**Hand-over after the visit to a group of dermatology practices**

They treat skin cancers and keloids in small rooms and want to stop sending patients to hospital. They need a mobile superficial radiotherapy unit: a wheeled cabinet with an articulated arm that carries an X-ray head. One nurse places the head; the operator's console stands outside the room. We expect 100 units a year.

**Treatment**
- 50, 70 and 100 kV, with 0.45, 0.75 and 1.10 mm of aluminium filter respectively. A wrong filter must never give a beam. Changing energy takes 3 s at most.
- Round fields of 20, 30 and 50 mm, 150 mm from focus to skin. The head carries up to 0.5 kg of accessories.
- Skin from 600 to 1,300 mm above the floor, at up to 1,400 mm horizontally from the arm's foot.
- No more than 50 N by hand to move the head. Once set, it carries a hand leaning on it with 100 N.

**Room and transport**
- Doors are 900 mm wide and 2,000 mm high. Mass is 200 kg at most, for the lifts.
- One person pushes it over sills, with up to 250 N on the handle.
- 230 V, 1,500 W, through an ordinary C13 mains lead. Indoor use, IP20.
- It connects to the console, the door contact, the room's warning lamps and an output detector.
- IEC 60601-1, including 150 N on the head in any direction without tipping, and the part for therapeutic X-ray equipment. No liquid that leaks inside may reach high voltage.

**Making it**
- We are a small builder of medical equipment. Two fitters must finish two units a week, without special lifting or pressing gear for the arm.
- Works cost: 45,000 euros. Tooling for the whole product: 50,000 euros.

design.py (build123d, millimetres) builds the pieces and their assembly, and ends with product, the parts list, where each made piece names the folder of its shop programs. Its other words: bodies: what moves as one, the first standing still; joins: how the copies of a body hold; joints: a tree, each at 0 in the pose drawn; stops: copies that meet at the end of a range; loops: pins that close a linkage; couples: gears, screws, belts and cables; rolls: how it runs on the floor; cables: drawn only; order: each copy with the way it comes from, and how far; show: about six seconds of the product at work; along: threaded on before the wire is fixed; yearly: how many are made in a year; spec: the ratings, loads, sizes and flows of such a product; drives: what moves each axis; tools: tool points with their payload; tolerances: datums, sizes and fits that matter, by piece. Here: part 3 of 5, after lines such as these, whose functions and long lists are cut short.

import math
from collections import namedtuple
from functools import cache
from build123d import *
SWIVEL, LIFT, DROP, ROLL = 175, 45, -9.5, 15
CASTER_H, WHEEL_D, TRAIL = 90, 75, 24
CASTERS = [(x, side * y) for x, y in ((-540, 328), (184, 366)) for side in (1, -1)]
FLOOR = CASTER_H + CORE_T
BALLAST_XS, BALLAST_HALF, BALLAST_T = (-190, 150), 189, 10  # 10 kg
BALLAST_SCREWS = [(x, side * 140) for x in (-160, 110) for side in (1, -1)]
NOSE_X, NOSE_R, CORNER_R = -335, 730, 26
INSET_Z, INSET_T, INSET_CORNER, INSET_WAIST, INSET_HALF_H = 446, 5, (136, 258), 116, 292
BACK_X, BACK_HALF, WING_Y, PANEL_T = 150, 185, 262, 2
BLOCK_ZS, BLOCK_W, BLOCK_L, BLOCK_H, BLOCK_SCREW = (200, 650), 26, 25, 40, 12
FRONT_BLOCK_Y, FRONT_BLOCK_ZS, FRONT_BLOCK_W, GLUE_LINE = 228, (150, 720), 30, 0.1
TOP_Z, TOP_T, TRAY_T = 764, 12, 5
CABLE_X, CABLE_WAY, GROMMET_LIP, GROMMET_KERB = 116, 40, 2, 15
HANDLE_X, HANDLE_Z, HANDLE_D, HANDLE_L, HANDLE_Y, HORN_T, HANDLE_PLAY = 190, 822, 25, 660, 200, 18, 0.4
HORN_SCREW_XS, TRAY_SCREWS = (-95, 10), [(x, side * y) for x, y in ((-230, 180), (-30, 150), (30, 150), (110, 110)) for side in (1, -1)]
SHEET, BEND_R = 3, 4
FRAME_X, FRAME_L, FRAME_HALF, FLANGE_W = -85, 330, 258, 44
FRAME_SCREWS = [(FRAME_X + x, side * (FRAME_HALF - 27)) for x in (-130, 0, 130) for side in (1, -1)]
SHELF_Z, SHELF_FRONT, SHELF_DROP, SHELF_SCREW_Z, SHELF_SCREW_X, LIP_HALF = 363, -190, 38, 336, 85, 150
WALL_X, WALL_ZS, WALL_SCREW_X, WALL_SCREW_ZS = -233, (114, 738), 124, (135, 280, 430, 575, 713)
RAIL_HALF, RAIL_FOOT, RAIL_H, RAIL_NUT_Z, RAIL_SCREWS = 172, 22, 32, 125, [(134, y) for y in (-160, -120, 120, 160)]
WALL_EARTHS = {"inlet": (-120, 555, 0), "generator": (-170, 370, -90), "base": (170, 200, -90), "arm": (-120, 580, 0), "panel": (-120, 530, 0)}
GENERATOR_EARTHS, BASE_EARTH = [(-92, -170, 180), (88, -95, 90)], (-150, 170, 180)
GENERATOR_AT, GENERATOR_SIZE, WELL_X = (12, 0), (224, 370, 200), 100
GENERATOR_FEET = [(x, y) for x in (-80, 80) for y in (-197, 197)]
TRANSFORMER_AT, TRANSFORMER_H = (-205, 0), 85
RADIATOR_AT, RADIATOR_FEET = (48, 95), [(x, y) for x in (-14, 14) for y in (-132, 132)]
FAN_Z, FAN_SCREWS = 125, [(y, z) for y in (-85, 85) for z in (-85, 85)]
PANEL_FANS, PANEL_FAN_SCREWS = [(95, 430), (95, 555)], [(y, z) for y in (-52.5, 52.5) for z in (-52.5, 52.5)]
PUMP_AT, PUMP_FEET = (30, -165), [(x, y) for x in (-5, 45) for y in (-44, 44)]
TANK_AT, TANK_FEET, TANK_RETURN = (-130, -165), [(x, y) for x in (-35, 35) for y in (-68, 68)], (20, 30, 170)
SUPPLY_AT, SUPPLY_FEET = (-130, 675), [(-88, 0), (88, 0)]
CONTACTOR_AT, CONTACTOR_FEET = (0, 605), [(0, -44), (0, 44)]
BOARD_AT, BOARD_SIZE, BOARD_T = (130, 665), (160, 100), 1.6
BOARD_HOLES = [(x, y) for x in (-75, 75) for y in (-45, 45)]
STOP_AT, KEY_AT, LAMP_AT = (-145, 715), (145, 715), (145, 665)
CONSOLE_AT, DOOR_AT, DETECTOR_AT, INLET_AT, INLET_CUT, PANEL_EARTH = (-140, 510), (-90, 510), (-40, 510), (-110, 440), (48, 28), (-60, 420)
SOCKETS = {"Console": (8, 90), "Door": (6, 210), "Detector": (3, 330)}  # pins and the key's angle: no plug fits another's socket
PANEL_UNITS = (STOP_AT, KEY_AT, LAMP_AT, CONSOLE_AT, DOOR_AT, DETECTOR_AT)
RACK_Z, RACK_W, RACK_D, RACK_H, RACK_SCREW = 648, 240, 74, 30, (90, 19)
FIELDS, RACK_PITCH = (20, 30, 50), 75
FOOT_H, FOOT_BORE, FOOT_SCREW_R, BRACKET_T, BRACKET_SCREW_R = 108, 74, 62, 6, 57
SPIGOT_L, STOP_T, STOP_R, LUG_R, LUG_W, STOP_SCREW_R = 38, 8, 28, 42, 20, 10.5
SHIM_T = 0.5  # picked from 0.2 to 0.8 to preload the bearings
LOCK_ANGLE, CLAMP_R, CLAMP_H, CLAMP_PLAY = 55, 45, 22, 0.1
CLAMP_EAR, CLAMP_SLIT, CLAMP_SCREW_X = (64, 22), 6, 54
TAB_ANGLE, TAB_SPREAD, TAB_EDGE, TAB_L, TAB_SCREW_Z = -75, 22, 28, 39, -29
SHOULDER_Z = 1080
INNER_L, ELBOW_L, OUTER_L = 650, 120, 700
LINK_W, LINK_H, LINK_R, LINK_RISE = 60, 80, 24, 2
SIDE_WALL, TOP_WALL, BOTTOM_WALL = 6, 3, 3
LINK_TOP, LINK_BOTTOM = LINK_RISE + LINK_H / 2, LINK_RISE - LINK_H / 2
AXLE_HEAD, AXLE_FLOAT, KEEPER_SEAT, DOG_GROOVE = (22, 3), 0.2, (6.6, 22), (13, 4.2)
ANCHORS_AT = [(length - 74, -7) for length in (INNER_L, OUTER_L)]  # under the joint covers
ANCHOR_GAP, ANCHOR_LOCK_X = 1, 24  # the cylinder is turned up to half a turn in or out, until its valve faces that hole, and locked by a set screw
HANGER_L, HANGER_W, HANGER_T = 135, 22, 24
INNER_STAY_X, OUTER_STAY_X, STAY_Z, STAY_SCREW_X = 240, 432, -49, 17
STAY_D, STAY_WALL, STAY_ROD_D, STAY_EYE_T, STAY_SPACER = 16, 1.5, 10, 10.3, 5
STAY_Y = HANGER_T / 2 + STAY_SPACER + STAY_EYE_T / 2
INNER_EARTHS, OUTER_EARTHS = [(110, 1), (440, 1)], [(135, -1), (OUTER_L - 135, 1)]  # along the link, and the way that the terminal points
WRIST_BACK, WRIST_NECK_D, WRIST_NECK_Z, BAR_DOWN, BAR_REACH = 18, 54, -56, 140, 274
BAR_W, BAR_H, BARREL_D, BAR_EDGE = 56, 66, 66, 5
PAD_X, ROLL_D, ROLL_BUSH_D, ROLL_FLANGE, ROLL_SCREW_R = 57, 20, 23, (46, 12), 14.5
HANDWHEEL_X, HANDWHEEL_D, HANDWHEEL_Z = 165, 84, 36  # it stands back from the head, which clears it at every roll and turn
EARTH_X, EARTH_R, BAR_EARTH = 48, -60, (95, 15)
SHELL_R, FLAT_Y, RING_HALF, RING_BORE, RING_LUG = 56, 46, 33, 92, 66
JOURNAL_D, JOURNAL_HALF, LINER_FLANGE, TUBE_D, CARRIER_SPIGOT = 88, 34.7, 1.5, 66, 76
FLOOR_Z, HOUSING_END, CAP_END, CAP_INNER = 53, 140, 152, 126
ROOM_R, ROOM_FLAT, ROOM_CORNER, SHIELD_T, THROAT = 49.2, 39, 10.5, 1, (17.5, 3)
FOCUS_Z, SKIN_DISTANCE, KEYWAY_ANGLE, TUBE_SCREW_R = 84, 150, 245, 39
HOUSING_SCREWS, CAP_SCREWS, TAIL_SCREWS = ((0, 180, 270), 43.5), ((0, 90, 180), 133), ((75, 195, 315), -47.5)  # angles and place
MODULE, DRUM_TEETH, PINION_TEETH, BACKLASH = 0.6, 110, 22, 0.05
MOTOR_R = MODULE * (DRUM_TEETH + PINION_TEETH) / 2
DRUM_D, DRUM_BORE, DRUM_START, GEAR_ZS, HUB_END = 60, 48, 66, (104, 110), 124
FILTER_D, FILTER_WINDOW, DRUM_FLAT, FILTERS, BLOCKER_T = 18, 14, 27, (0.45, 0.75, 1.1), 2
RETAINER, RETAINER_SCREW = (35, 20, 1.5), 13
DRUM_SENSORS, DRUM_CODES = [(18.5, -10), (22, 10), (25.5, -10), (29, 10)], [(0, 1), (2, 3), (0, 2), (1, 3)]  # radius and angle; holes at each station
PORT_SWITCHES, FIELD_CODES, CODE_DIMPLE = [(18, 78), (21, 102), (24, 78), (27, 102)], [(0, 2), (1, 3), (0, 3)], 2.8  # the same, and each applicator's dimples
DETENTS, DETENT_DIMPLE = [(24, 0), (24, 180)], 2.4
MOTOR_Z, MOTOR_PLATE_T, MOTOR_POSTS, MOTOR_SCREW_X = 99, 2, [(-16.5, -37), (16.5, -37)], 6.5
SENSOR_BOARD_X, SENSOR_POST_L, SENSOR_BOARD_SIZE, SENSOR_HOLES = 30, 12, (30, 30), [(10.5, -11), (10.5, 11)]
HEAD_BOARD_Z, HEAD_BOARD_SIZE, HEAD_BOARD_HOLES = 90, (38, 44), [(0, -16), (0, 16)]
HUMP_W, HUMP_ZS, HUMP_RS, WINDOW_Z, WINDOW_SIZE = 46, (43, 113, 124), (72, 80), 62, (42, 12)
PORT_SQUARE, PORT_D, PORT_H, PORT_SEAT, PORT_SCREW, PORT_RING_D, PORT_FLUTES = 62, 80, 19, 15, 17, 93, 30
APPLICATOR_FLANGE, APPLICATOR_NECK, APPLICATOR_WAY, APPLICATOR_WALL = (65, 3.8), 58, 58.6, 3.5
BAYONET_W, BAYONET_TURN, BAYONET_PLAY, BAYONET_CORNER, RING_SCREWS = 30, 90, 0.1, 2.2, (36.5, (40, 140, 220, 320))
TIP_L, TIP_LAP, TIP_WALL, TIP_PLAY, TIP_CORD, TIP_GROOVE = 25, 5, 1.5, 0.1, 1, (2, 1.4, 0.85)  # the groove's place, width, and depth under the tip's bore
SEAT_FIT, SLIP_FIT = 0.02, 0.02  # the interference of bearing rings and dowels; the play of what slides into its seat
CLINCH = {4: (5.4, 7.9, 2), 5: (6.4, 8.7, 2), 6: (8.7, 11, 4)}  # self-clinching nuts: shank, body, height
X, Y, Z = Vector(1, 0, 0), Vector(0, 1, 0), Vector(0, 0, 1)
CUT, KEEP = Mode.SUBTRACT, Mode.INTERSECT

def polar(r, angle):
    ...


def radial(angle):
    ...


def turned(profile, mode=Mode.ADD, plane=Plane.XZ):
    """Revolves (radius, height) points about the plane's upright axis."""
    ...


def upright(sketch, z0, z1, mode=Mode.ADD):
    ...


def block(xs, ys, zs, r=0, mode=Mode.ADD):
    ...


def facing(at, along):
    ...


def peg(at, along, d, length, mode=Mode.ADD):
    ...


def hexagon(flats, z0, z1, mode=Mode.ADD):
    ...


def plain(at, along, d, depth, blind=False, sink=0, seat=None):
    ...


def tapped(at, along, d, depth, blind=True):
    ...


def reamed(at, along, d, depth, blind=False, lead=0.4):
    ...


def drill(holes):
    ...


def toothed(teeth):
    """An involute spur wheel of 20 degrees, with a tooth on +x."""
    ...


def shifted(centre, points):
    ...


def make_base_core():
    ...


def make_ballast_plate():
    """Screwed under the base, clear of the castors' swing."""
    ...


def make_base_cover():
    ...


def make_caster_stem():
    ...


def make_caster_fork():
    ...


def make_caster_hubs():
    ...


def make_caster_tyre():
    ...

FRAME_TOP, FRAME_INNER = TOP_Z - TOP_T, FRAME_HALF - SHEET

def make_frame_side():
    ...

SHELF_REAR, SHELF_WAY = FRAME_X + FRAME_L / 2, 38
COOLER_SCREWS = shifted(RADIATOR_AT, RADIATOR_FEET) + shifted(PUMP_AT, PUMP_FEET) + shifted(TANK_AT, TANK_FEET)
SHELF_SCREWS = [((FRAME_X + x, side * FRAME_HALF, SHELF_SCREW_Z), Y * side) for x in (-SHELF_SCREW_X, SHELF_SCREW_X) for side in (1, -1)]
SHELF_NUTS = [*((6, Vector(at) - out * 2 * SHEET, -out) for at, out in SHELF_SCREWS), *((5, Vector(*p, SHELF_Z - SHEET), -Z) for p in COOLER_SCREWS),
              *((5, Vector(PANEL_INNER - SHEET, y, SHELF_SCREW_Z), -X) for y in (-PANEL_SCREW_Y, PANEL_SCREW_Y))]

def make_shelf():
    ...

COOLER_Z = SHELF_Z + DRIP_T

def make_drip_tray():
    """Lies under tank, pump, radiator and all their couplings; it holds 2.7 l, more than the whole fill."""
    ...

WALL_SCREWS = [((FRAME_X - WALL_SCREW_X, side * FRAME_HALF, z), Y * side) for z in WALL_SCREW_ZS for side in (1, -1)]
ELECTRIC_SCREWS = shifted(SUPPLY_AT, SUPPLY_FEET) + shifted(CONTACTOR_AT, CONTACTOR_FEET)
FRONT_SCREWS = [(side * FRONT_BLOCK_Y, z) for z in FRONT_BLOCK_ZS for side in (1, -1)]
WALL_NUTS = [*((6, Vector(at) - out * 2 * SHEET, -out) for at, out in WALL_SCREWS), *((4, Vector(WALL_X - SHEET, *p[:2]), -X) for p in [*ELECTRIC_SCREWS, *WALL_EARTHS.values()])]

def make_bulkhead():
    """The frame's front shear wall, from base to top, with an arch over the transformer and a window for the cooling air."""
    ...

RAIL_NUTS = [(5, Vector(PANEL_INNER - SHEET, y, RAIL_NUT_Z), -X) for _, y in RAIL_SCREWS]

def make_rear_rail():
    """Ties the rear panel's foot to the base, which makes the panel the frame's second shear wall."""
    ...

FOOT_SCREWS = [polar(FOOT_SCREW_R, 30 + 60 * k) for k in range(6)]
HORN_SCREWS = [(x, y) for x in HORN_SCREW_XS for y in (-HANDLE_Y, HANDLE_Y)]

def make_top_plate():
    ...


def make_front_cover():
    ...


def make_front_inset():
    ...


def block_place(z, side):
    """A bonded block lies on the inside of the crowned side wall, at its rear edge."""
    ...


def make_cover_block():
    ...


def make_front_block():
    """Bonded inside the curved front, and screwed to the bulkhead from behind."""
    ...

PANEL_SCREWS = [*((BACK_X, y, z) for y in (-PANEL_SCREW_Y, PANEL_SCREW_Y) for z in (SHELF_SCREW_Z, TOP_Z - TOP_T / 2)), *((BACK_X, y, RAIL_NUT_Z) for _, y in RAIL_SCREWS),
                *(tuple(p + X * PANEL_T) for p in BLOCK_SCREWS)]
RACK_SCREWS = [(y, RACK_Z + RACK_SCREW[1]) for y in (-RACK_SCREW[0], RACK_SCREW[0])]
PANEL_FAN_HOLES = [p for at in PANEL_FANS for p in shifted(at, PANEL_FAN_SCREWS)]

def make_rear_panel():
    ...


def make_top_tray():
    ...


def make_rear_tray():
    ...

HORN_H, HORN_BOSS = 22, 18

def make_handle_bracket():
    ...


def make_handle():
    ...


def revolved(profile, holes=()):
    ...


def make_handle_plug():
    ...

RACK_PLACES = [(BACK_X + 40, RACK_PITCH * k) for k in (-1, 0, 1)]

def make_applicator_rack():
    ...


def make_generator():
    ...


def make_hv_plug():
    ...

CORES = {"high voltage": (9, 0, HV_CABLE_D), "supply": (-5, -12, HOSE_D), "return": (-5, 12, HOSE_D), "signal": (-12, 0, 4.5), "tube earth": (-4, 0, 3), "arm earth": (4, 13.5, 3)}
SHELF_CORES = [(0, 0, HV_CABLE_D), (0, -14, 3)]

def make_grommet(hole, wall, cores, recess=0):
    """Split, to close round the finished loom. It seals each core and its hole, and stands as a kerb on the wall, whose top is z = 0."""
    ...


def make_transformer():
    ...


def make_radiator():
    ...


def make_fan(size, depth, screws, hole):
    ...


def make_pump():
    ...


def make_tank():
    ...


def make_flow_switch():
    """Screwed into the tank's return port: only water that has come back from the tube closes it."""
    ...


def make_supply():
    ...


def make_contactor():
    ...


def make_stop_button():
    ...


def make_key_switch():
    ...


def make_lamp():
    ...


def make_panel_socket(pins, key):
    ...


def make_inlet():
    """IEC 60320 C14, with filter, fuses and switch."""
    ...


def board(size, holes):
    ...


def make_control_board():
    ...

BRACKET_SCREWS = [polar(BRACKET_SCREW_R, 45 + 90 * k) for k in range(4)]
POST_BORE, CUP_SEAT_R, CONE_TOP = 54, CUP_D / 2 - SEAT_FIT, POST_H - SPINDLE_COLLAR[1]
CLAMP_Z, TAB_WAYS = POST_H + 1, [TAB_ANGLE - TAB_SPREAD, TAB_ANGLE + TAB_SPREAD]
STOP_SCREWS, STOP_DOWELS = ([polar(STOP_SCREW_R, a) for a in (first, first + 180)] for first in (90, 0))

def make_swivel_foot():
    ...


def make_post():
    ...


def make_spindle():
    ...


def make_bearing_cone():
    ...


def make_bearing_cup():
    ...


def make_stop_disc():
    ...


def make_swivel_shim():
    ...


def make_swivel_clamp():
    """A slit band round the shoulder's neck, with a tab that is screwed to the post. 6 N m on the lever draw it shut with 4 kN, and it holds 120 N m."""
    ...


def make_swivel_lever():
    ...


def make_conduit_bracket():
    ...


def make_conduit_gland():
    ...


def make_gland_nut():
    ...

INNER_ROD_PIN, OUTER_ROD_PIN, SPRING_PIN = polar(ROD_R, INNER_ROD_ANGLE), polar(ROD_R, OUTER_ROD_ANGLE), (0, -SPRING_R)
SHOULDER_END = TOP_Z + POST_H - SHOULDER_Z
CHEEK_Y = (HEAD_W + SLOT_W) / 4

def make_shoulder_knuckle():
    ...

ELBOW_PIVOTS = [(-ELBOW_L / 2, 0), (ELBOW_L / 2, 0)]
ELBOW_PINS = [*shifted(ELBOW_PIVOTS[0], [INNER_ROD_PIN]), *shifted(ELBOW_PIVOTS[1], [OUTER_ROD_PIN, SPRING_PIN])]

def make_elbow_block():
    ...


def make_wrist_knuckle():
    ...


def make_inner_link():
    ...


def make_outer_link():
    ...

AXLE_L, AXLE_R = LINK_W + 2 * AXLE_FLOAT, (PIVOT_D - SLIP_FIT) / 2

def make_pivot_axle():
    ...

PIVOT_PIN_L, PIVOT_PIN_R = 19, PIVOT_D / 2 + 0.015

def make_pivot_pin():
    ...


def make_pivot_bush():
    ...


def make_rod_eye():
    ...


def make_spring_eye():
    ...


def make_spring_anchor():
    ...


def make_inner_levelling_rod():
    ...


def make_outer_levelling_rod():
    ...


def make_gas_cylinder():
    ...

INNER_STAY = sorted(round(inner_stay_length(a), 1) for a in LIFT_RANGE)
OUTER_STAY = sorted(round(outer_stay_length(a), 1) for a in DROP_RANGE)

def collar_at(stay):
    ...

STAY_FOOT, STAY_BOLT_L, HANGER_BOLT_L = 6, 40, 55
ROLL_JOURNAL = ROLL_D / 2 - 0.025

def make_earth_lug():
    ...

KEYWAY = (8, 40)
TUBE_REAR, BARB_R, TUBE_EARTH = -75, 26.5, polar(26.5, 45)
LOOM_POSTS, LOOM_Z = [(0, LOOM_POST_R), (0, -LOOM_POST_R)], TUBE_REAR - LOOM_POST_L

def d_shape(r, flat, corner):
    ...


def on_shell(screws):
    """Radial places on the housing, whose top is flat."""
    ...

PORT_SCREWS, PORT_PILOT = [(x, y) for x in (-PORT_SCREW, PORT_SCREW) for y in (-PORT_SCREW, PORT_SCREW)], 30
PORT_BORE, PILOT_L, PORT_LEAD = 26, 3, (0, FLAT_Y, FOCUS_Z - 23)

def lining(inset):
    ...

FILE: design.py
def make_shield_liner():
    with BuildPart() as liner:
        upright(lining(0.05), FLOOR_Z, CAP_INNER - 0.1)
        upright(lining(0.05 + SHIELD_T), FLOOR_Z + SHIELD_T, CAP_INNER, CUT)
        peg((0, 0, FLOOR_Z), Z, 56, SHIELD_T, CUT)
        with Locations(Rot(0, 0, KEYWAY_ANGLE) * Pos(0, 0, FLOOR_Z)):
            Box(KEYWAY[1] + 3, KEYWAY[0], SHIELD_T, align=(Align.MIN, Align.CENTER, Align.MIN), mode=CUT)
        with BuildSketch(Plane.XZ.offset(ROOM_FLAT)):
            with Locations((0, WINDOW_Z)):
                SlotOverall(*WINDOW_SIZE)
        extrude(amount=SHELL_R, mode=CUT)
        drill([plain((0, FLAT_Y, FOCUS_Z), -Y, 20, 10), plain(PORT_LEAD, -Y, 4, 10)])
    return liner.part


def make_cap_shield():
    with BuildPart() as shield:
        upright(lining(0.2 + SHIELD_T), CAP_INNER - SHIELD_T, CAP_INNER)
        drill([plain((*p, CAP_INNER), -Z, d, SHIELD_T) for d, places in ((AXLE_COLLAR[0] + 0.5, [(0, 0)]), (7, MOTOR_POSTS + SENSOR_POSTS)) for p in places])
    return shield.part


SENSOR_POSTS = shifted((SENSOR_BOARD_X, 0), SENSOR_HOLES)
AXLE_SEAT, AXLE_COLLAR, CAP_EDGE, PLUG_R = (12, 14), (15, 1.4), 3, 44  # the axle is pressed in up to its collar, which sets the drum's height
CAP_HOLES = [reamed((0, 0, CAP_INNER), Z, AXLE_SEAT[0], AXLE_SEAT[1] + 1, blind=True), *(tapped((*p, CAP_INNER), Z, 3, 8) for p in MOTOR_POSTS + SENSOR_POSTS),
             *(tapped(at - out * 7, -out, 3, 7) for at, out in on_shell(CAP_SCREWS)),
             tapped((0, -PLUG_R, CAP_END), -Z, 3, 10)._replace(sink=6.9)]


def make_end_cap():
    with BuildPart() as cap:
        upright(d_shape(SHELL_R, FLAT_Y, 6), HOUSING_END, CAP_END)
        fillet(cap.faces().sort_by(Axis.Z)[-1].edges(), CAP_EDGE)
        upright(d_shape(ROOM_R - 0.1, ROOM_FLAT - 0.1, ROOM_CORNER), CAP_INNER, HOUSING_END)
        chamfer(cap.faces().sort_by(Axis.Z)[0].edges(), 0.6)
        drill(CAP_HOLES)
    return cap.part


DRUM_BEARING = (10, 19, 5)
AXLE_END = GEAR_ZS[1] + 1
DRUM_JOURNAL = (DRUM_BEARING[0] - SLIP_FIT / 2) / 2  # the outer rings turn and are pressed in; the inner ones slide on, and are shut in between shoulder and washer
DRUM_AXLE = [(0, AXLE_END), (DRUM_JOURNAL, AXLE_END, -0.4), (DRUM_JOURNAL, HUB_END + 0.1),
             (6, HUB_END + 0.1), (6, CAP_INNER - AXLE_COLLAR[1]), (AXLE_COLLAR[0] / 2, CAP_INNER - AXLE_COLLAR[1]), (AXLE_COLLAR[0] / 2, CAP_INNER),
             (AXLE_SEAT[0] / 2 + 0.02, CAP_INNER), (AXLE_SEAT[0] / 2 + 0.02, CAP_INNER + AXLE_SEAT[1], -0.6), (0, CAP_INNER + AXLE_SEAT[1])]
DRUM_AXLE_HOLES = [tapped((0, 0, AXLE_END), Z, 5, 10)]
GEAR_R, SEAT_R = MODULE * (DRUM_TEETH + 2) / 2, (DRUM_BEARING[1] - SEAT_FIT / 2) / 2
DRUM = [(DRUM_BORE / 2, DRUM_START, -0.8), (DRUM_D / 2, DRUM_START, -0.5), (DRUM_D / 2, GEAR_ZS[0]), (GEAR_R, GEAR_ZS[0]), (GEAR_R, GEAR_ZS[1]), (13, GEAR_ZS[1]), (13, HUB_END, -0.5), (SEAT_R, HUB_END, -0.3),
        (SEAT_R, HUB_END - DRUM_BEARING[2]), (8, HUB_END - DRUM_BEARING[2]), (8, AXLE_END + DRUM_BEARING[2]), (SEAT_R, AXLE_END + DRUM_BEARING[2]), (SEAT_R, GEAR_ZS[0], -0.4), (DRUM_BORE / 2, GEAR_ZS[0])]
STATIONS = [90 + 90 * k for k in range(4)]
DISC_TS, FLAT_END = (BLOCKER_T, *FILTERS), FOCUS_Z + RETAINER[0] / 2 + 1
DRUM_WINDOWS = [plain(radial(a) * DRUM_FLAT + Z * FOCUS_Z, -radial(a), FILTER_WINDOW, 4.5, seat=(FILTER_D + 0.3, t)) for a, t in zip(STATIONS, DISC_TS)]
DRUM_HOLES = [*(tapped(radial(a) * DRUM_FLAT + Z * (FOCUS_Z + z), -radial(a), 3, DRUM_FLAT - DRUM_BORE / 2, blind=False) for a in STATIONS for z in (-RETAINER_SCREW, RETAINER_SCREW)),
              *(plain((*polar(DRUM_SENSORS[track][0], DRUM_SENSORS[track][1] + 90 * k), GEAR_ZS[1]), -Z, 3, 2.5, blind=True) for k, code in enumerate(DRUM_CODES) for track in code)]  # the code holes are blacked with matt paint


def make_drum_axle():
    return revolved(DRUM_AXLE, DRUM_AXLE_HOLES)


def make_filter_drum():
    with BuildPart() as drum:
        turned(DRUM)
        with BuildSketch(Plane.XY.offset(GEAR_ZS[0])):
            Circle(GEAR_R + 1)
            add(toothed(DRUM_TEETH), mode=CUT)
        extrude(amount=GEAR_ZS[1] - GEAR_ZS[0], mode=CUT)
        with Locations((0, 0, FLAT_END)):
            with PolarLocations(DRUM_FLAT, len(STATIONS)):
                Box(DRUM_D, DRUM_D / 2, DRUM_D, align=(Align.MIN, Align.CENTER, Align.MAX), mode=CUT)
        drill(DRUM_WINDOWS + DRUM_HOLES)
    return drum.part


def make_filter_retainer():
    """Screwed over each filter and the blocker, it clamps the disc's rim in its seat."""
    with BuildPart() as plate:
        with BuildSketch():
            RectangleRounded(*RETAINER[:2], 4)
            Circle(FILTER_WINDOW / 2, mode=CUT)
            with Locations((-RETAINER_SCREW, 0), (RETAINER_SCREW, 0)):
                Circle(1.7, mode=CUT)
        extrude(amount=RETAINER[2])
    return plate.part


def disc(t):
    with BuildPart() as part:
        peg((0, 0, 0), Z, FILTER_D, t)
    return part.part


def make_filter_50_kv():
    return disc(FILTERS[0])


def make_filter_70_kv():
    return disc(FILTERS[1])


def make_filter_100_kv():
    return disc(FILTERS[2])


def make_blocker():
    return disc(BLOCKER_T)


PINION_R, PINION_ZS, PINION_HUB = MODULE * (PINION_TEETH + 2) / 2, (GEAR_ZS[0] - 0.5, GEAR_ZS[1] + 0.5), (10, 6)
PINION = [(1.5, PINION_ZS[0], -0.3), (PINION_R, PINION_ZS[0]), (PINION_R, PINION_ZS[1]), (PINION_HUB[0] / 2, PINION_ZS[1]), (PINION_HUB[0] / 2, PINION_ZS[1] + PINION_HUB[1], -0.3), (1.5, PINION_ZS[1] + PINION_HUB[1])]
PINION_SCREW_Z = PINION_ZS[1] + PINION_HUB[1] / 2
PINION_HOLES = [tapped((-PINION_HUB[0] / 2, 0, PINION_SCREW_Z), X, 3, 4.5, blind=False)]


def make_pinion():
    with BuildPart() as pinion:
        turned(PINION)
        with BuildSketch(Plane.XY.offset(PINION_ZS[0])):
            Circle(PINION_R + 1)
            add(toothed(PINION_TEETH), mode=CUT)
        extrude(amount=PINION_ZS[1] - PINION_ZS[0], mode=CUT)
        drill(PINION_HOLES)
    return pinion.part


def make_filter_motor():
    with BuildPart() as motor:
        turned([(0, -42), (8, -42, -0.8), (8, -17.4), (7.6, -17.4), (7.6, -17), (8, -17), (8, 0), (3.45, 0), (3.45, 1.6), (1.52, 1.6), (1.52, -10), (0, -10)])
        drill([plain((x, 0, 0), -Z, 2, 4.5, blind=True) for x in (-MOTOR_SCREW_X, MOTOR_SCREW_X)])
    return motor.part


def make_motor_shaft():
    with BuildPart() as shaft:
        turned([(0, -10), (1.49, -10), (1.49, 17, -0.2), (0, 17)])
        block((-2, -1.2), (-2, 2), (9, 18), mode=CUT)
    return shaft.part


def make_motor_plate():
    with BuildPart() as plate:
        with BuildSketch():
            SlotArc(Edge.make_three_point_arc(*(polar(MOTOR_R - 0.1, a) for a in (246, 270, 294))), 16.6)
            with Locations((0, -MOTOR_R)):
                Circle(3.5, mode=CUT)
                with Locations((-MOTOR_SCREW_X, 0), (MOTOR_SCREW_X, 0)):
                    Circle(1.1, mode=CUT)
            with Locations(*MOTOR_POSTS):
                Circle(1.7, mode=CUT)
        extrude(amount=MOTOR_PLATE_T)
    return plate.part


def make_sensor_board():
    return board(SENSOR_BOARD_SIZE, SENSOR_HOLES)


def make_head_board():
    return board(HEAD_BOARD_SIZE, HEAD_BOARD_HOLES)


HEAD_BOARD_Y, HUMP_WALL, HUMP_SEAT = SHELL_R + 6, 2, 74.6


def hump_skin(inset):
    (z0, z1, z2), (r0, r1) = HUMP_ZS, HUMP_RS
    with BuildPart() as skin:
        turned([(30, z0 + inset), (r0 - inset, z0 + inset, 6 - inset), (r1 - inset, z1 - inset, 4 - inset), (SHELL_R - 8, z2 + 3 - inset), (30, z2 + 3 - inset)])
        block((inset - HUMP_W / 2, HUMP_W / 2 - inset), (-100, -42), (0, 200), mode=KEEP)
    return skin.part


def make_board_cover():
    with BuildPart() as cover:
        add(hump_skin(0))
        add(hump_skin(HUMP_WALL), mode=CUT)
        peg((0, 0, 0), Z, 2 * SHELL_R + 0.4, 200, CUT)
        for _, z in HEAD_BOARD_HOLES:
            peg((0, -HEAD_BOARD_Y - BOARD_T, HEAD_BOARD_Z + z), -Y, 6.5, 20)
            peg((0, 2.5 - HUMP_SEAT, HEAD_BOARD_Z + z), -Y, 9, 10)
        add(hump_skin(0), mode=KEEP)
        drill([plain((0, -82, HEAD_BOARD_Z + z), Y, 3.4, 20, seat=(6.2, 82 - HUMP_SEAT)) for _, z in HEAD_BOARD_HOLES])
    return cover.part


def make_window_shield():
    """Lead inside the board cover, over the cable window."""
    (z0, z1, _), (r0, r1) = HUMP_ZS, HUMP_RS
    wall = lambda z: r0 - HUMP_WALL - 0.05 + (r1 - r0) * (z - z0 - HUMP_WALL) / (z1 - z0 - 2 * HUMP_WALL)
    zs = (WINDOW_Z - 13, WINDOW_Z + 7)
    with BuildPart() as shield:
        turned([*((wall(z), z) for z in zs), *((wall(z) - SHIELD_T, z) for z in zs[::-1])])
        block((HUMP_WALL + 0.2 - HUMP_W / 2, HUMP_W / 2 - HUMP_WALL - 0.2), (-100, 0), (0, 200), mode=KEEP)
    return shield.part


PORT_NECK, PORT_RING_LIP, FLUTE_D, FLUTE_R, FLUTE_Z = 8, 4, 8, 49.5, 13.5

PORT_R, NECK_SEAT_R = PORT_D / 2 - 0.05, APPLICATOR_NECK / 2 + BAYONET_PLAY
PORT = [(PORT_BORE / 2, -PILOT_L), (PORT_PILOT / 2 - 0.05, -PILOT_L, -0.5), (PORT_PILOT / 2 - 0.05, 0), (PORT_D / 2 - 1.5, 0), (PORT_D / 2 - 1.5, PORT_NECK), (PORT_R, PORT_NECK, -1), (PORT_R, PORT_H, -0.6),
        (NECK_SEAT_R, PORT_H, -0.5), (NECK_SEAT_R, PORT_SEAT), (PORT_BORE / 2, PORT_SEAT, -1)]
SWITCH_D, SWITCH_L, LEAD_POCKET, PLUNGER_L = 4, 11, ((-9, 9), (15.4, 29.6), (0, 3)), 12
RING_TOP, RING_SCREW_PLACES = PORT_H + PORT_RING_LIP, [polar(RING_SCREWS[0], a) for a in RING_SCREWS[1]]
PORT_HOLES = [*(plain((*p, PORT_SEAT), -Z, 4.5, PORT_SEAT, seat=(8, 5)) for p in PORT_SCREWS), *(tapped((*polar(*at), PORT_SEAT), -Z, SWITCH_D, PORT_SEAT - LEAD_POCKET[2][1], blind=False) for at in PORT_SWITCHES),
              *(tapped((*polar(*at), PORT_SEAT), -Z, 5, PORT_SEAT, blind=False) for at in DETENTS), *(tapped((*p, PORT_H), -Z, 3, 7.5) for p in RING_SCREW_PLACES)]
PORT_RING = [(PORT_D / 2, PORT_NECK + 1, -0.8), (PORT_RING_D / 2, PORT_NECK + 1, -0.6), (PORT_RING_D / 2, RING_TOP, -1.5), (APPLICATOR_WAY / 2, RING_TOP, -0.5), (APPLICATOR_WAY / 2, PORT_H), (PORT_D / 2, PORT_H)]
PORT_RING_HOLES = [plain((*p, RING_TOP), -Z, 3.4, PORT_RING_LIP, sink=6.9) for p in RING_SCREW_PLACES]


def lug_tracks():
    """The room for an applicator's flange. Two blocks stay in it: they stop the lugs under the ring's notches, and again a quarter turn clockwise."""
    stop = BAYONET_W / 2 + BAYONET_PLAY
    with BuildSketch() as room:
        Circle(APPLICATOR_FLANGE[0] / 2 + BAYONET_PLAY)
        with Locations(*(Rot(0, 0, a) * Pos(stop, stop) for a in (0, 180))):
            Rectangle(PORT_D, PORT_D, align=(Align.MIN, Align.MIN), mode=CUT)
        Circle(NECK_SEAT_R)
        fillet([v for v in room.vertices() if abs(v.Y) > 1], BAYONET_CORNER)
    return room.sketch


def make_port():
    with BuildPart() as port:
        turned(PORT)
        upright(lug_tracks(), PORT_SEAT, PORT_H, CUT)
        with BuildSketch():
            Circle(PORT_D / 2)
            Rectangle(PORT_SQUARE, PORT_SQUARE, mode=CUT)
        extrude(amount=PORT_NECK, mode=CUT)
        block(*LEAD_POCKET, 3.1, CUT)
        drill(PORT_HOLES)
    return port.part


def make_ball_plunger():
    """Its 3 mm ball stands 0.9 proud."""
    with BuildPart() as plunger:
        turned([*shank(5, PLUNGER_L), (2.5, 0, -0.4), (0, 0)])
        with Locations((0, 0, -0.6)):
            Sphere(1.5)
        hexagon(2.5, -PLUNGER_L, 2.5 - PLUNGER_L, CUT)
    return plunger.part


def make_port_switch():
    return revolved([(0, -SWITCH_L), (SWITCH_D / 2, -SWITCH_L, -0.3), (SWITCH_D / 2, 0), (0.6, 0), (0.6, 1, 0.4), (0, 1)])


def bayonet(r, lug_r, width):
    """A round with two lugs."""
    with BuildSketch() as shape:
        Circle(lug_r)
        Rectangle(3 * lug_r, width, mode=KEEP)
        Circle(r)
    return shape.sketch


def make_port_ring():
    """Screwed fast to the port. An applicator's lugs pass the two notches in its lip and turn under it to their stops, where two ball plungers catch the flange."""
    with BuildPart() as ring:
        turned(PORT_RING)
        with BuildSketch(Plane.XY.offset(PORT_H)) as notches:
            add(bayonet(APPLICATOR_WAY / 2 - 1, APPLICATOR_FLANGE[0] / 2 + 0.4, BAYONET_W + 4))
            fillet([v for v in notches.vertices() if abs(v.Y) > 1 and math.hypot(v.X, v.Y) > APPLICATOR_WAY / 2], 2.1)
        extrude(amount=PORT_RING_LIP, mode=CUT)
        with BuildSketch(Plane.XY.offset(FLUTE_Z)):
            with PolarLocations(FLUTE_R, PORT_FLUTES):
                Circle(FLUTE_D / 2)
        extrude(amount=PORT_H, mode=CUT)
        drill(PORT_RING_HOLES)
    return ring.part


APPLICATOR_L = SKIN_DISTANCE - FLAT_Y - PORT_SEAT
TIP_Z = APPLICATOR_L - TIP_L


GROOVE_ZS = (TIP_Z + TIP_GROOVE[0], TIP_Z + TIP_GROOVE[0] + TIP_GROOVE[1])


def tip_bore_r(field):
    return field / 2 + APPLICATOR_WALL - TIP_WALL


def groove_r(field):
    return tip_bore_r(field) - TIP_GROOVE[2]


def applicator(field):
    r, aperture, neck, spigot = field / 2, round(field / 2 * (FLAT_Y + PORT_SEAT + 8) / SKIN_DISTANCE, 1), APPLICATOR_NECK / 2, tip_bore_r(field) - TIP_PLAY
    return [(aperture, 0, -0.5), (APPLICATOR_FLANGE[0] / 2, 0, -0.6), (APPLICATOR_FLANGE[0] / 2, APPLICATOR_FLANGE[1]), (neck, APPLICATOR_FLANGE[1]), (neck, 8), (r + APPLICATOR_WALL, 22), (r + APPLICATOR_WALL, TIP_Z),
            (spigot, TIP_Z), (spigot, GROOVE_ZS[0]), (groove_r(field), GROOVE_ZS[0]), (groove_r(field), GROOVE_ZS[1]), (spigot, GROOVE_ZS[1]),
            (spigot, TIP_Z + TIP_LAP, -0.4), (r, TIP_Z + TIP_LAP), (r, 8), (aperture, 8)]


def dimples(field):
    """(place, diameter) of the 90 degree dimples in a flange's back. They meet the plungers and two of the switches only at the stops, whichever lug went in which notch."""
    code = [PORT_SWITCHES[track] for track in FIELD_CODES[FIELDS.index(field)]]
    return [*((polar(r, a + BAYONET_TURN), DETENT_DIMPLE) for r, a in DETENTS), *((polar(r, a + BAYONET_TURN + half), CODE_DIMPLE) for r, a in code for half in (0, 180))]


def coded_applicator(field):
    with BuildPart() as cone:
        turned(applicator(field))
        with BuildSketch(mode=Mode.PRIVATE) as lugs:
            add(bayonet(APPLICATOR_NECK / 2, APPLICATOR_FLANGE[0] / 2, BAYONET_W))
            fillet([v for v in lugs.vertices() if abs(v.Y) > 1], BAYONET_CORNER)
        with BuildSketch():
            Circle(APPLICATOR_FLANGE[0] / 2 + 0.5)
            add(lugs.sketch, mode=CUT)
        extrude(amount=APPLICATOR_FLANGE[1], mode=CUT)
        for at, d in dimples(field):
            with Locations(at):
                Cone(d / 2, 0, d / 2, align=(Align.CENTER, Align.CENTER, Align.MIN), mode=CUT)
    return cone.part


def applicator_tip(field):
    """Flush with its cone, and a slip fit on it: only the O-ring holds it, with about 10 N, so it pulls off to be cleaned or changed."""
    r, bore, floor = field / 2, tip_bore_r(field), TIP_Z + TIP_LAP + 2 * TIP_PLAY
    return [(bore, TIP_Z, -0.5), (r + APPLICATOR_WALL, TIP_Z), (r + APPLICATOR_WALL, APPLICATOR_L, 1), (r, APPLICATOR_L), (r, floor), (bore, floor, 0.5)]


def make_tip_ring(field):
    with BuildPart() as ring:
        Torus(groove_r(field) + TIP_CORD / 2, TIP_CORD / 2)
    return ring.part


def make_applicator_20():
    return coded_applicator(FIELDS[0])


def make_applicator_30():
    return coded_applicator(FIELDS[1])


def make_applicator_50():
    return coded_applicator(FIELDS[2])


def make_applicator_tip_20():
    return revolved(applicator_tip(FIELDS[0]))


def make_applicator_tip_30():
    return revolved(applicator_tip(FIELDS[1]))


def make_applicator_tip_50():
    return revolved(applicator_tip(FIELDS[2]))


# ================================================================ standard parts
KEY = {2: 1.5, 3: 2.5, 4: 3, 5: 4, 6: 5, 8: 6, 10: 8}
CAP_HEAD = {2: 3.8, 3: 5.5, 4: 7, 5: 8.5, 6: 10, 8: 13, 10: 16}
BUTTON_HEAD = {3: (5.7, 1.65), 4: (7.6, 2.2), 5: (9.5, 2.75), 6: (10.5, 3.3), 8: (14, 4.4)}


def shank(d, length):
    return [(0, -length), (d / 2, -length, -min(0.12 * d, 0.6))]


@cache
def make_cap_screw(d, length):
    with BuildPart() as screw:
        turned([*shank(d, length), (d / 2, 0), (CAP_HEAD[d] / 2, 0), (CAP_HEAD[d] / 2, d, -d / 12), (0, d)])
        hexagon(KEY[d], 0.45 * d, d, CUT)
    return screw.part


@cache
def make_button_screw(d, length):
    head, h = BUTTON_HEAD[d]
    with BuildPart() as screw:
        turned([*shank(d, length), (d / 2, 0), (head / 2, 0), (head / 2, 0.2 * h), (0.36 * head, 0.7 * h), (0.21 * head, h), (0, h)])
        hexagon(0.62 * d, 0.3 * h, h, CUT)
    return screw.part


@cache
def make_sunk_screw(d, length):
    with BuildPart() as screw:
        turned([*shank(d, length), (d / 2, -0.62 * d), (1.12 * d, 0), (0, 0)])
        hexagon(0.62 * d, -0.44 * d, 0, CUT)
    return screw.part


@cache
def make_set_screw(d, length, tip=0):
    """With a tip: a dog point, or a brass pad, of that length."""
    with BuildPart() as screw:
        turned([*([(0, -length), (d / 3, -length), (d / 3, tip - length), (d / 2, tip - length)] if tip else shank(d, length)), (d / 2, 0), (0, 0)])
        hexagon(d / 2, -min(0.39 * length, 3.9), 0, CUT)
    return screw.part


@cache
def make_dowel(d, length):
    return revolved([(0, 0), (d / 2, 0, -d / 10), (d / 2, length, -d / 10), (0, length)])


@cache
def make_ring(bore, outside, width, edge=0):
    return revolved([(bore / 2, 0), (outside / 2, 0, -edge), (outside / 2, width, -edge), (bore / 2, width)])


@cache
def make_nut(d, flats, height):
    with BuildPart() as nut:
        hexagon(flats, 0, height)
        Hole(d / 2)
    return nut.part


@cache
def make_clinch_nut(d):
    shank_d, body_d, height = CLINCH[d]
    return revolved([(d / 2, -0.9), (shank_d / 2, -0.9), (shank_d / 2, 0), (body_d / 2, 0), (body_d / 2, height), (d / 2, height)])


@cache
def make_standoff(length, d=3):
    """Hexagon, a stud below and a thread above."""
    with BuildPart() as standoff:
        hexagon({3: 5.5, 4: 7}[d], 0, length)
        peg((0, 0, 0), -Z, d, d + 2)
        peg((0, 0, length), -Z, d, min(length - 0.4, 2 * d + 2), CUT)
    return standoff.part


# ================================================================ places
def strut(a, b):
    """At a, with x toward b and y along the arm's pivots."""
    return Location(Plane(a, x_dir=b - a, z_dir=(b - a).cross(PIVOT_WAY)))


def spot(place, x=0, y=0, z=0):
    return (place * Pos(x, y, z)).position


def heading(place, way):
    return spot(place, *way) - place.position


def on_side(place, point):
    return spot(place, point[0], 0, point[1])


TOP = Pos(0, 0, TOP_Z)
ARM = Rot(0, 0, SWIVEL)
SHOULDER = ARM * Pos(0, 0, SHOULDER_Z)
INNER = SHOULDER * Rot(0, -LIFT, 0)
ELBOW = INNER * Pos(INNER_L, 0, 0) * Rot(0, LIFT, 0) * Pos(ELBOW_L / 2, 0, 0)
OUTER = ELBOW * Pos(ELBOW_L / 2, 0, 0) * Rot(0, -DROP, 0)
WRIST = OUTER * Pos(OUTER_L, 0, 0) * Rot(0, DROP, 0)
BAR = WRIST * Pos(-WRIST_BACK, 0, -BAR_DOWN)
HEAD = BAR * Pos(BAR_REACH, 0, 0) * Rot(ROLL - 90, 0, 0) * Rot(0, 0, 180)
PIVOT_WAY, REACH_WAY = heading(ARM, Y), heading(ARM, X)
LINK_ENDS = [end for start, length in ((INNER, INNER_L), (OUTER, OUTER_L)) for end in (start, start * Pos(length, 0, 0) * Rot(0, 0, 180))]
Z_TO_X = Rot(0, 90, 0)

ROD_PINS = [on_side(SHOULDER, INNER_ROD_PIN), on_side(ELBOW, ELBOW_PINS[0]), on_side(ELBOW, ELBOW_PINS[1]), on_side(WRIST, OUTER_ROD_PIN)]
ROD_EYES = [strut(ROD_PINS[a], ROD_PINS[b]) for a, b in ((0, 1), (1, 0), (2, 3), (3, 2))]
SPRING_PINS, ANCHOR_PINS = [on_side(SHOULDER, SPRING_PIN), on_side(ELBOW, ELBOW_PINS[2])], [on_side(place, at) for place, at in zip((INNER, OUTER), ANCHORS_AT)]
SPRING_EYES = [strut(a, b) for a, b in zip(SPRING_PINS, ANCHOR_PINS)]
ANCHORS = [strut(b, a) for a, b in zip(SPRING_PINS, ANCHOR_PINS)]
STAY_BRACKETS, STAY_SIDES, STAYS = [INNER * Pos(INNER_STAY_X, 0, 0), OUTER * Pos(OUTER_STAY_X, 0, 0)], (-1, 1), (INNER_STAY, OUTER_STAY)
STAY_FEET = [spot(place, 0, side * STAY_Y, STAY_Z) for place, side in zip(STAY_BRACKETS, STAY_SIDES)]
STAY_HEADS = [spot(ELBOW, 0, side * STAY_Y, -HANGER_L) for side in STAY_SIDES]
STAY_TUBES = [strut(a, b) * Z_TO_X for a, b in zip(STAY_FEET, STAY_HEADS)]
STAY_RODS = [strut(b, a) * Z_TO_X for a, b in zip(STAY_FEET, STAY_HEADS)]
STAY_COLLARS = [place * Pos(0, 0, collar_at(stay)) * Rot(0, 0, 90 + 90 * side) for place, stay, side in zip(STAY_TUBES, STAYS, STAY_SIDES)]
STAY_PIVOTS = [facing(at, PIVOT_WAY * side) * Pos(0, 0, -STAY_EYE_T / 2 - STAY_SPACER) for ends in (STAY_FEET, STAY_HEADS) for at, side in zip(ends, STAY_SIDES)]
STAY_BOLTS = [facing(spot(place, 0, (side * (STAY_SPACER + STAY_EYE_T) + STAY_BOLT_L) / 2, STAY_Z), PIVOT_WAY) for place, side in zip(STAY_BRACKETS, STAY_SIDES)]
HANGER_BOLT = facing(spot(ELBOW, 0, HANGER_BOLT_L / 2, -HANGER_L), PIVOT_WAY)
BOLT_ENDS = [place * Pos(0, 0, -length) * Rot(180, 0, 0) for place, length in zip((*STAY_BOLTS, HANGER_BOLT), (STAY_BOLT_L, STAY_BOLT_L, HANGER_BOLT_L))]
STAY_NUTS = [place * Pos(x, 0, LINK_BOTTOM) for place in STAY_BRACKETS for x in (-STAY_SCREW_X, STAY_SCREW_X)]

WHEELS = [Pos(x + TRAIL, y, WHEEL_D / 2) for x, y in CASTERS]
GENERATOR, RADIATOR, PUMP, TANK = Pos(*GENERATOR_AT, FLOOR), Pos(*RADIATOR_AT, COOLER_Z), Pos(*PUMP_AT, COOLER_Z), Pos(*TANK_AT, COOLER_Z)
FAN, FLOW_SWITCH = RADIATOR * Pos(-22, 0, FAN_Z) * Rot(0, -90, 0), TANK * Pos(*TANK_RETURN)
WALL, BACK = Location(Plane.YZ.offset(WALL_X)), Location(Plane.YZ.offset(BACK_X))
WELL_Z = FLOOR + GENERATOR_SIZE[2] + 12
BRACKET = TOP * Pos(0, 0, FOOT_H)
CLAMP = TOP * Rot(0, 0, LOCK_ANGLE) * Pos(0, 0, CLAMP_Z)
LEVER = CLAMP * Pos(CLAMP_SCREW_X, CLAMP_EAR[1], CLAMP_H / 2) * Rot(-90, 0, 0) * Rot(0, 0, -30)
ROLL_AXIS = HEAD * Pos(PAD_X, 0, 0) * Z_TO_X
MOTOR = HEAD * Pos(0, -MOTOR_R, 0) * Rot(0, 0, 90)
BEAM = HEAD * Pos(0, FLAT_Y, FOCUS_Z) * Rot(-90, 0, 0)
HEAD_BOARD = HEAD * Pos(0, -HEAD_BOARD_Y, HEAD_BOARD_Z) * Rot(90, 0, 0)
SENSOR_BOARD = HEAD * Pos(SENSOR_BOARD_X, 0, CAP_INNER - SENSOR_POST_L) * Rot(180, 0, 0)
DRUM_SEATS = [HEAD * Rot(0, 0, a) * Pos(DRUM_FLAT, 0, FOCUS_Z) * Z_TO_X for a in STATIONS]
ROLL_DRAG = BAR * Location(Plane((HANDWHEEL_X, 0, -ROLL_JOURNAL), x_dir=X, z_dir=-Z))
TURN_DRAG = HEAD * Location(Plane((-JOURNAL_D / 2, 0, 0), x_dir=Z, z_dir=-X))
KNUCKLES = [ELBOW * Pos(ELBOW_PIVOTS[0][0], 0, 0), ELBOW * Pos(ELBOW_PIVOTS[1][0], 0, 0), WRIST]
AXLES = [place * facing((0, -AXLE_L / 2, 0), Y) for place in KNUCKLES]
LOOM_JAWS = [HEAD * Rot(0, 0, a) * Pos(0, 0, LOOM_Z) for a in (0, 180)]
HUB_SEATS = [HEAD * Pos(0, 0, z) for z in (HUB_END - DRUM_BEARING[2], AXLE_END)]
RACKED = [Pos(*p, RACK_Z + APPLICATOR_FLANGE[1]) * Rot(180, 0, 0) for p in RACK_PLACES]
UNDER = Rot(180, 0, 0)
ON_WALL = {name: WALL * Pos(y, z, 0) * Rot(0, 0, turn) for name, (y, z, turn) in WALL_EARTHS.items()}
ON_GENERATOR = [GENERATOR * Pos(x, y, GENERATOR_SIZE[2]) * Rot(0, 0, turn) for x, y, turn in GENERATOR_EARTHS]
ON_LINKS = [link * Location(Plane((x, -LINK_W / 2, LINK_RISE), x_dir=X * way, z_dir=-Y)) for link, earths in ((INNER, INNER_EARTHS), (OUTER, OUTER_EARTHS)) for x, way in earths]
EARTHS = {"ring": HEAD * Pos(EARTH_R, 0, -RING_HALF) * UNDER * Rot(0, 0, 90), "bar out": BAR * Pos(EARTH_X, 0, -BAR_H / 2) * UNDER,
          "bar in": BAR * Location(Plane((BAR_EARTH[0], -BAR_W / 2, BAR_EARTH[1]), x_dir=-X, z_dir=-Y)),
          **dict(zip(("inner in", "inner out", "outer in", "outer out"), ON_LINKS)), **{f"to {name}": place for name, place in ON_WALL.items()},
          **dict(zip(("generator in", "generator out"), ON_GENERATOR)), "base": Pos(*BASE_EARTH[:2], FLOOR) * Rot(0, 0, BASE_EARTH[2]),
          "panel": BACK * Pos(*PANEL_EARTH, -PANEL_T) * UNDER * Rot(0, 0, -90)}
EARTH_POINTS = list(EARTHS.values())
EARTH_LUGS = [place * Pos(0, 0, 0.5) for place in EARTH_POINTS]
STRAP_AT, STRAP_WAY, STRAP_W = (694, -88, 1380), (0.69, -0.18, -0.7), 30


def copies(places, shape):
    return [place * shape for place in places]


def seated(places, shape, frame=Location()):
    """Screws at (point, the way out)."""
    return [frame * facing(at, out) * shape for at, out in places]


if __name__ == "__main__":
    assembly = Compound(children=[
        Location() * make_base_core(),  # Base core-1
        Location() * make_ballast_plate(),  # Ballast plate-1
        *seated([((*p, CASTER_H - BALLAST_T), -Z) for p in BALLAST_SCREWS], make_button_screw(8, 20)),  # Ballast screw
        Location() * make_base_cover(),  # Base cover-1
        *copies([Pos(*p) for p in CASTERS], make_caster_stem()),  # Caster stem
        *copies([Pos(*p) for p in CASTERS], make_caster_fork()),  # Caster fork
        *copies([w * Rot(90, 0, 0) for w in WHEELS], make_caster_hubs()),  # Caster hubs
        *copies([w * Rot(a, 0, 0) for w in WHEELS for a in (90, -90)], make_caster_tyre()),  # Caster tyre
        *copies([Location(), Pos(2 * FRAME_X, 0, 0) * Rot(0, 0, 180)], make_frame_side()),  # Frame side
        *seated([((*p, FLOOR + SHEET), Z) for p in FRAME_SCREWS], make_cap_screw(8, 16)),  # Frame foot screw
        *seated([((*p, FRAME_TOP - SHEET), -Z) for p in FRAME_SCREWS], make_cap_screw(8, 14)),  # Frame top screw
        Location() * make_shelf(),  # Shelf-1
        Location() * make_bulkhead(),  # Bulkhead-1
        *seated([nut[1:] for nut in SHELF_NUTS + WALL_NUTS if nut[0] == 6], make_clinch_nut(6)),  # Side nut
        *seated([nut[1:] for nut in SHELF_NUTS if nut[0] == 5], make_clinch_nut(5)),  # Shelf nut
        *seated([nut[1:] for nut in WALL_NUTS if nut[0] == 4], make_clinch_nut(4)),  # Bulkhead nut
        *seated(SHELF_SCREWS + WALL_SCREWS, make_button_screw(6, 10)),  # Side screw
        Location() * make_rear_rail(),  # Rear rail-1
        *seated([nut[1:] for nut in RAIL_NUTS], make_clinch_nut(5)),  # Rail nut
        *seated([((*p, FLOOR + SHEET), Z) for p in RAIL_SCREWS], make_cap_screw(6, 16)),  # Rail screw
        Location() * make_top_plate(),  # Top plate-1
        TOP * Pos(CABLE_X, 0, 0) * make_grommet(CABLE_WAY, TOP_T, CORES.values()),  # Deck grommet-1
        Pos(WELL_X, 0, SHELF_Z) * make_grommet(SHELF_WAY, SHEET, SHELF_CORES, recess=22),  # Shelf grommet-1
        GENERATOR * make_generator(),  # Generator-1
        *seated([((*p, 3), Z) for p in GENERATOR_FEET], make_cap_screw(8, 16), GENERATOR),  # Generator screw
        *copies([Pos(WELL_X, 0, WELL_Z), HEAD * Pos(0, 0, TUBE_REAR) * UNDER], make_hv_plug()),  # HV plug
        Pos(*TRANSFORMER_AT, FLOOR) * make_transformer(),  # Transformer-1
        Pos(*TRANSFORMER_AT, FLOOR + TRANSFORMER_H) * make_cap_screw(10, 100),  # Transformer screw-1
        Location() * make_drip_tray(),  # Drip tray-1
        RADIATOR * make_radiator(),  # Radiator-1
        FAN * make_fan(200, 60, FAN_SCREWS, 5.5),  # Fan-1
        *seated([((*p, 5), Z) for p in FAN_SCREWS], make_cap_screw(5, 16), FAN),  # Fan screw
        PUMP * make_pump(),  # Pump-1
        TANK * make_tank(),  # Tank-1
        FLOW_SWITCH * make_flow_switch(),  # Flow switch-1
        *seated([((*p, COOLER_Z + 3), Z) for p in COOLER_SCREWS], make_button_screw(5, 10)),  # Cooler screw
        WALL * Pos(*SUPPLY_AT) * make_supply(),  # Power supply-1
        WALL * Pos(*CONTACTOR_AT) * make_contactor(),  # Contactor-1
        *seated([((*p, 3), Z) for p in ELECTRIC_SCREWS], make_button_screw(4, 8), WALL),  # Unit screw
        *copies([WALL * Pos(*p) for p in shifted(BOARD_AT, BOARD_HOLES)], make_standoff(10)),  # Board standoff
        WALL * Pos(*BOARD_AT, 10) * make_control_board(),  # Control board-1
        *seated([((*p, 10 + BOARD_T), Z) for p in shifted(BOARD_AT, BOARD_HOLES)], make_button_screw(3, 6), WALL),  # Board screw
        *copies(EARTH_POINTS, make_ring(4.3, 8, 0.5)),  # Earth washer
        *copies(EARTH_LUGS, make_earth_lug()),  # Earth lug
        *copies([place * Pos(0, 0, 1) for place in EARTH_LUGS], make_button_screw(4, 8)),  # Earth screw
        BACK * Pos(*PANEL_EARTH) * make_nut(4, 7, 3.2),  # Earth nut-1
        Location() * make_front_cover(),  # Front cover-1
        Pos(NOSE_X, 0, INSET_Z) * make_front_inset(),  # Front inset-1
        *copies([block_place(z, side) for z in BLOCK_ZS for side in (1, -1)], make_cover_block()),  # Cover block
        *copies([Pos(0, 0, z) * turn for z in FRONT_BLOCK_ZS for turn in (Location(), UNDER)], make_front_block()),  # Front block
        *seated([((*p, 0), Z) for p in FRONT_SCREWS], make_button_screw(5, 16), WALL),  # Front screw
        Location() * make_rear_panel(),  # Rear panel-1
        *seated([(p, X) for p in PANEL_SCREWS], make_button_screw(5, 12)),  # Panel screw
        BACK * Pos(*STOP_AT) * make_stop_button(),  # Stop button-1
        BACK * Pos(*KEY_AT) * make_key_switch(),  # Key switch-1
        BACK * Pos(*LAMP_AT) * make_lamp(),  # Beam lamp-1
        BACK * Pos(*CONSOLE_AT) * make_panel_socket(*SOCKETS["Console"]),  # Console socket-1
        BACK * Pos(*DOOR_AT) * make_panel_socket(*SOCKETS["Door"]),  # Door socket-1
        BACK * Pos(*DETECTOR_AT) * make_panel_socket(*SOCKETS["Detector"]),  # Detector socket-1
        *seated([((*p, -PANEL_T), -Z) for p in PANEL_UNITS], make_nut(22, 26, 4), BACK),  # Panel nut
        BACK * Pos(*INLET_AT) * make_inlet(),  # Mains inlet-1
        *seated([((*p, -PANEL_T), -Z) for p in PANEL_FANS], make_fan(120, 38, PANEL_FAN_SCREWS, 4.4), BACK),  # Panel fan
        *seated([((*p, 0), Z) for p in PANEL_FAN_HOLES], make_button_screw(4, 14), BACK),  # Panel fan screw
        *seated([((*p, -PANEL_T - 5), -Z) for p in PANEL_FAN_HOLES], make_nut(4, 7, 5), BACK),  # Panel fan nut
        Location() * make_applicator_rack(),  # Applicator rack-1
        *seated([((*p, PANEL_T), Z) for p in RACK_SCREWS], make_button_screw(4, 10), BACK),  # Rack screw
        *seated([((*p, -PANEL_T), -Z) for p in RACK_SCREWS], make_nut(4, 7, 3.2), BACK),  # Rack nut
        RACKED[0] * make_applicator_20(),  # Applicator 20-1
        RACKED[1] * make_applicator_30(),  # Applicator 30-1
        RACKED[2] * make_applicator_50(),  # Applicator 50-1
        RACKED[0] * make_applicator_tip_20(),  # Applicator tip 20-1
        RACKED[1] * make_applicator_tip_30(),  # Applicator tip 30-1
        RACKED[2] * make_applicator_tip_50(),  # Applicator tip 50-1
        RACKED[0] * Pos(0, 0, sum(GROOVE_ZS) / 2) * make_tip_ring(FIELDS[0]),  # Tip ring 20-1
        RACKED[1] * Pos(0, 0, sum(GROOVE_ZS) / 2) * make_tip_ring(FIELDS[1]),  # Tip ring 30-1
        RACKED[2] * Pos(0, 0, sum(GROOVE_ZS) / 2) * make_tip_ring(FIELDS[2]),  # Tip ring 50-1
        Location() * make_top_tray(),  # Top tray-1
        Location() * make_rear_tray(),  # Rear tray-1
        *seated([((*p, TRAY_T), Z) for p in TRAY_SCREWS], make_button_screw(4, 12), TOP),  # Tray screw
        *copies([Pos(0, y, 0) for y in (-HANDLE_Y, HANDLE_Y)], make_handle_bracket()),  # Handle bracket
        *seated([((*p, HORN_H - 9), Z) for p in HORN_SCREWS], make_cap_screw(8, 25), TOP),  # Handle screw
        Pos(HANDLE_X, 0, HANDLE_Z) * Rot(90, 0, 0) * make_handle(),  # Handle-1
        *seated([((HANDLE_X, side * (HANDLE_L / 2 - 10), HANDLE_Z), Y * side) for side in (-1, 1)], make_handle_plug()),  # Handle plug
        *seated([((HANDLE_X, y, HANDLE_Z - HANDLE_D / 2 - 5), -Z) for y in (-HANDLE_Y, HANDLE_Y)], make_set_screw(5, 5)),  # Handle set screw

        TOP * make_swivel_foot(),  # Swivel foot-1
        *seated([((*p, FRAME_TOP), -Z) for p in FOOT_SCREWS], make_cap_screw(10, 30)),  # Foot screw
        TOP * make_post(),  # Post-1
        *copies([TOP, TOP * Pos(0, 0, CONE_TOP) * UNDER], make_bearing_cup()),  # Swivel bearing cup
        *copies([TOP, TOP * Pos(0, 0, CONE_TOP) * UNDER], make_bearing_cone()),  # Swivel bearing cone
        TOP * ARM * make_spindle(),  # Spindle-1
        TOP * ARM * make_swivel_shim(),  # Swivel shim-1
        TOP * ARM * make_stop_disc(),  # Stop disc-1

        *seated([((*p, -STOP_T), -Z) for p in STOP_SCREWS], make_cap_screw(8, 20), TOP * ARM),  # Stop disc screw
        *copies([TOP * ARM * Pos(*p, SHIM_T - STOP_T) for p in STOP_DOWELS], make_dowel(8, 20)),  # Stop disc dowel
        CLAMP * make_swivel_clamp(),  # Swivel clamp-1
        *seated([(radial(a) * CLAMP_R + Z * TAB_SCREW_Z, radial(a)) for a in TAB_WAYS], make_button_screw(8, 16), CLAMP),  # Swivel clamp screw
        LEVER * make_ring(8.4, 16, 1.6),  # Lever washer-1
        LEVER * Pos(0, 0, 1.6) * make_swivel_lever(),  # Swivel lever-1
        BRACKET * make_conduit_bracket(),  # Conduit bracket-1
        *seated([((*p, BRACKET_T), Z) for p in BRACKET_SCREWS], make_cap_screw(5, 16), BRACKET),  # Bracket screw
        BRACKET * Pos(CABLE_X, 0, BRACKET_T) * make_conduit_gland(),  # Conduit gland-1
        BRACKET * Pos(CABLE_X, 0, -6) * make_gland_nut(),  # Gland nut-1
        SHOULDER * make_shoulder_knuckle(),  # Shoulder knuckle-1
        SHOULDER * facing((0, -35, SHOULDER_END + SPIGOT_L / 2), Y) * make_dowel(8, 70),  # Spindle dowel-1

        INNER * make_inner_link(),  # Inner link-1
        ELBOW * make_elbow_block(),  # Elbow block-1
        OUTER * make_outer_link(),  # Outer link-1
        WRIST * make_wrist_knuckle(),  # Wrist knuckle-1
        *copies([end * facing(Y * side * (LINK_W / 2 - SIDE_WALL), Y * side) for end in LINK_ENDS for side in (1, -1)], make_pivot_bush()),  # Pivot bush
        *seated([(Y * side * (LINK_W / 2 - PIVOT_PIN_L), Y * side) for side in (1, -1)], make_pivot_pin(), SHOULDER),  # Pivot pin
        *copies([SHOULDER * Pos(0, side * CHEEK_Y, DOG_GROOVE[0] / 2 + 12) for side in (1, -1)], make_set_screw(6, 12, 3)),  # Pin keeper screw
        *copies(AXLES, make_pivot_axle()),  # Pivot axle
        *copies([place * UNDER for place in AXLES], make_ring(6.6, 22, 2)),  # Axle washer
        *copies([place * UNDER * Pos(0, 0, 2) for place in AXLES], make_button_screw(6, 12)),  # Axle screw
        *copies([place * Pos(0, CHEEK_Y, AXLE_R + 10) for place in KNUCKLES], make_set_screw(6, 10)),  # Axle set screw
        *copies(ROD_EYES[2:], make_rod_eye()),  # Rod eye
        ROD_EYES[0] * Z_TO_X * make_inner_levelling_rod(),  # Inner levelling rod-1
        ROD_EYES[2] * Z_TO_X * make_outer_levelling_rod(),  # Outer levelling rod-1
        *copies(SPRING_EYES + ROD_EYES[:2], make_spring_eye()),  # Spring eye
        *copies(ANCHORS, make_spring_anchor()),  # Spring anchor
        *copies([place * facing((ANCHOR_LOCK_X, 7 + 16, 0), Y) for place in ANCHORS], make_set_screw(6, 16, 2)),  # Anchor screw
        ANCHORS[0] * Z_TO_X * make_gas_cylinder(),  # Inner gas cylinder-1
        ANCHORS[1] * Z_TO_X * make_gas_cylinder(),  # Outer gas cylinder-1
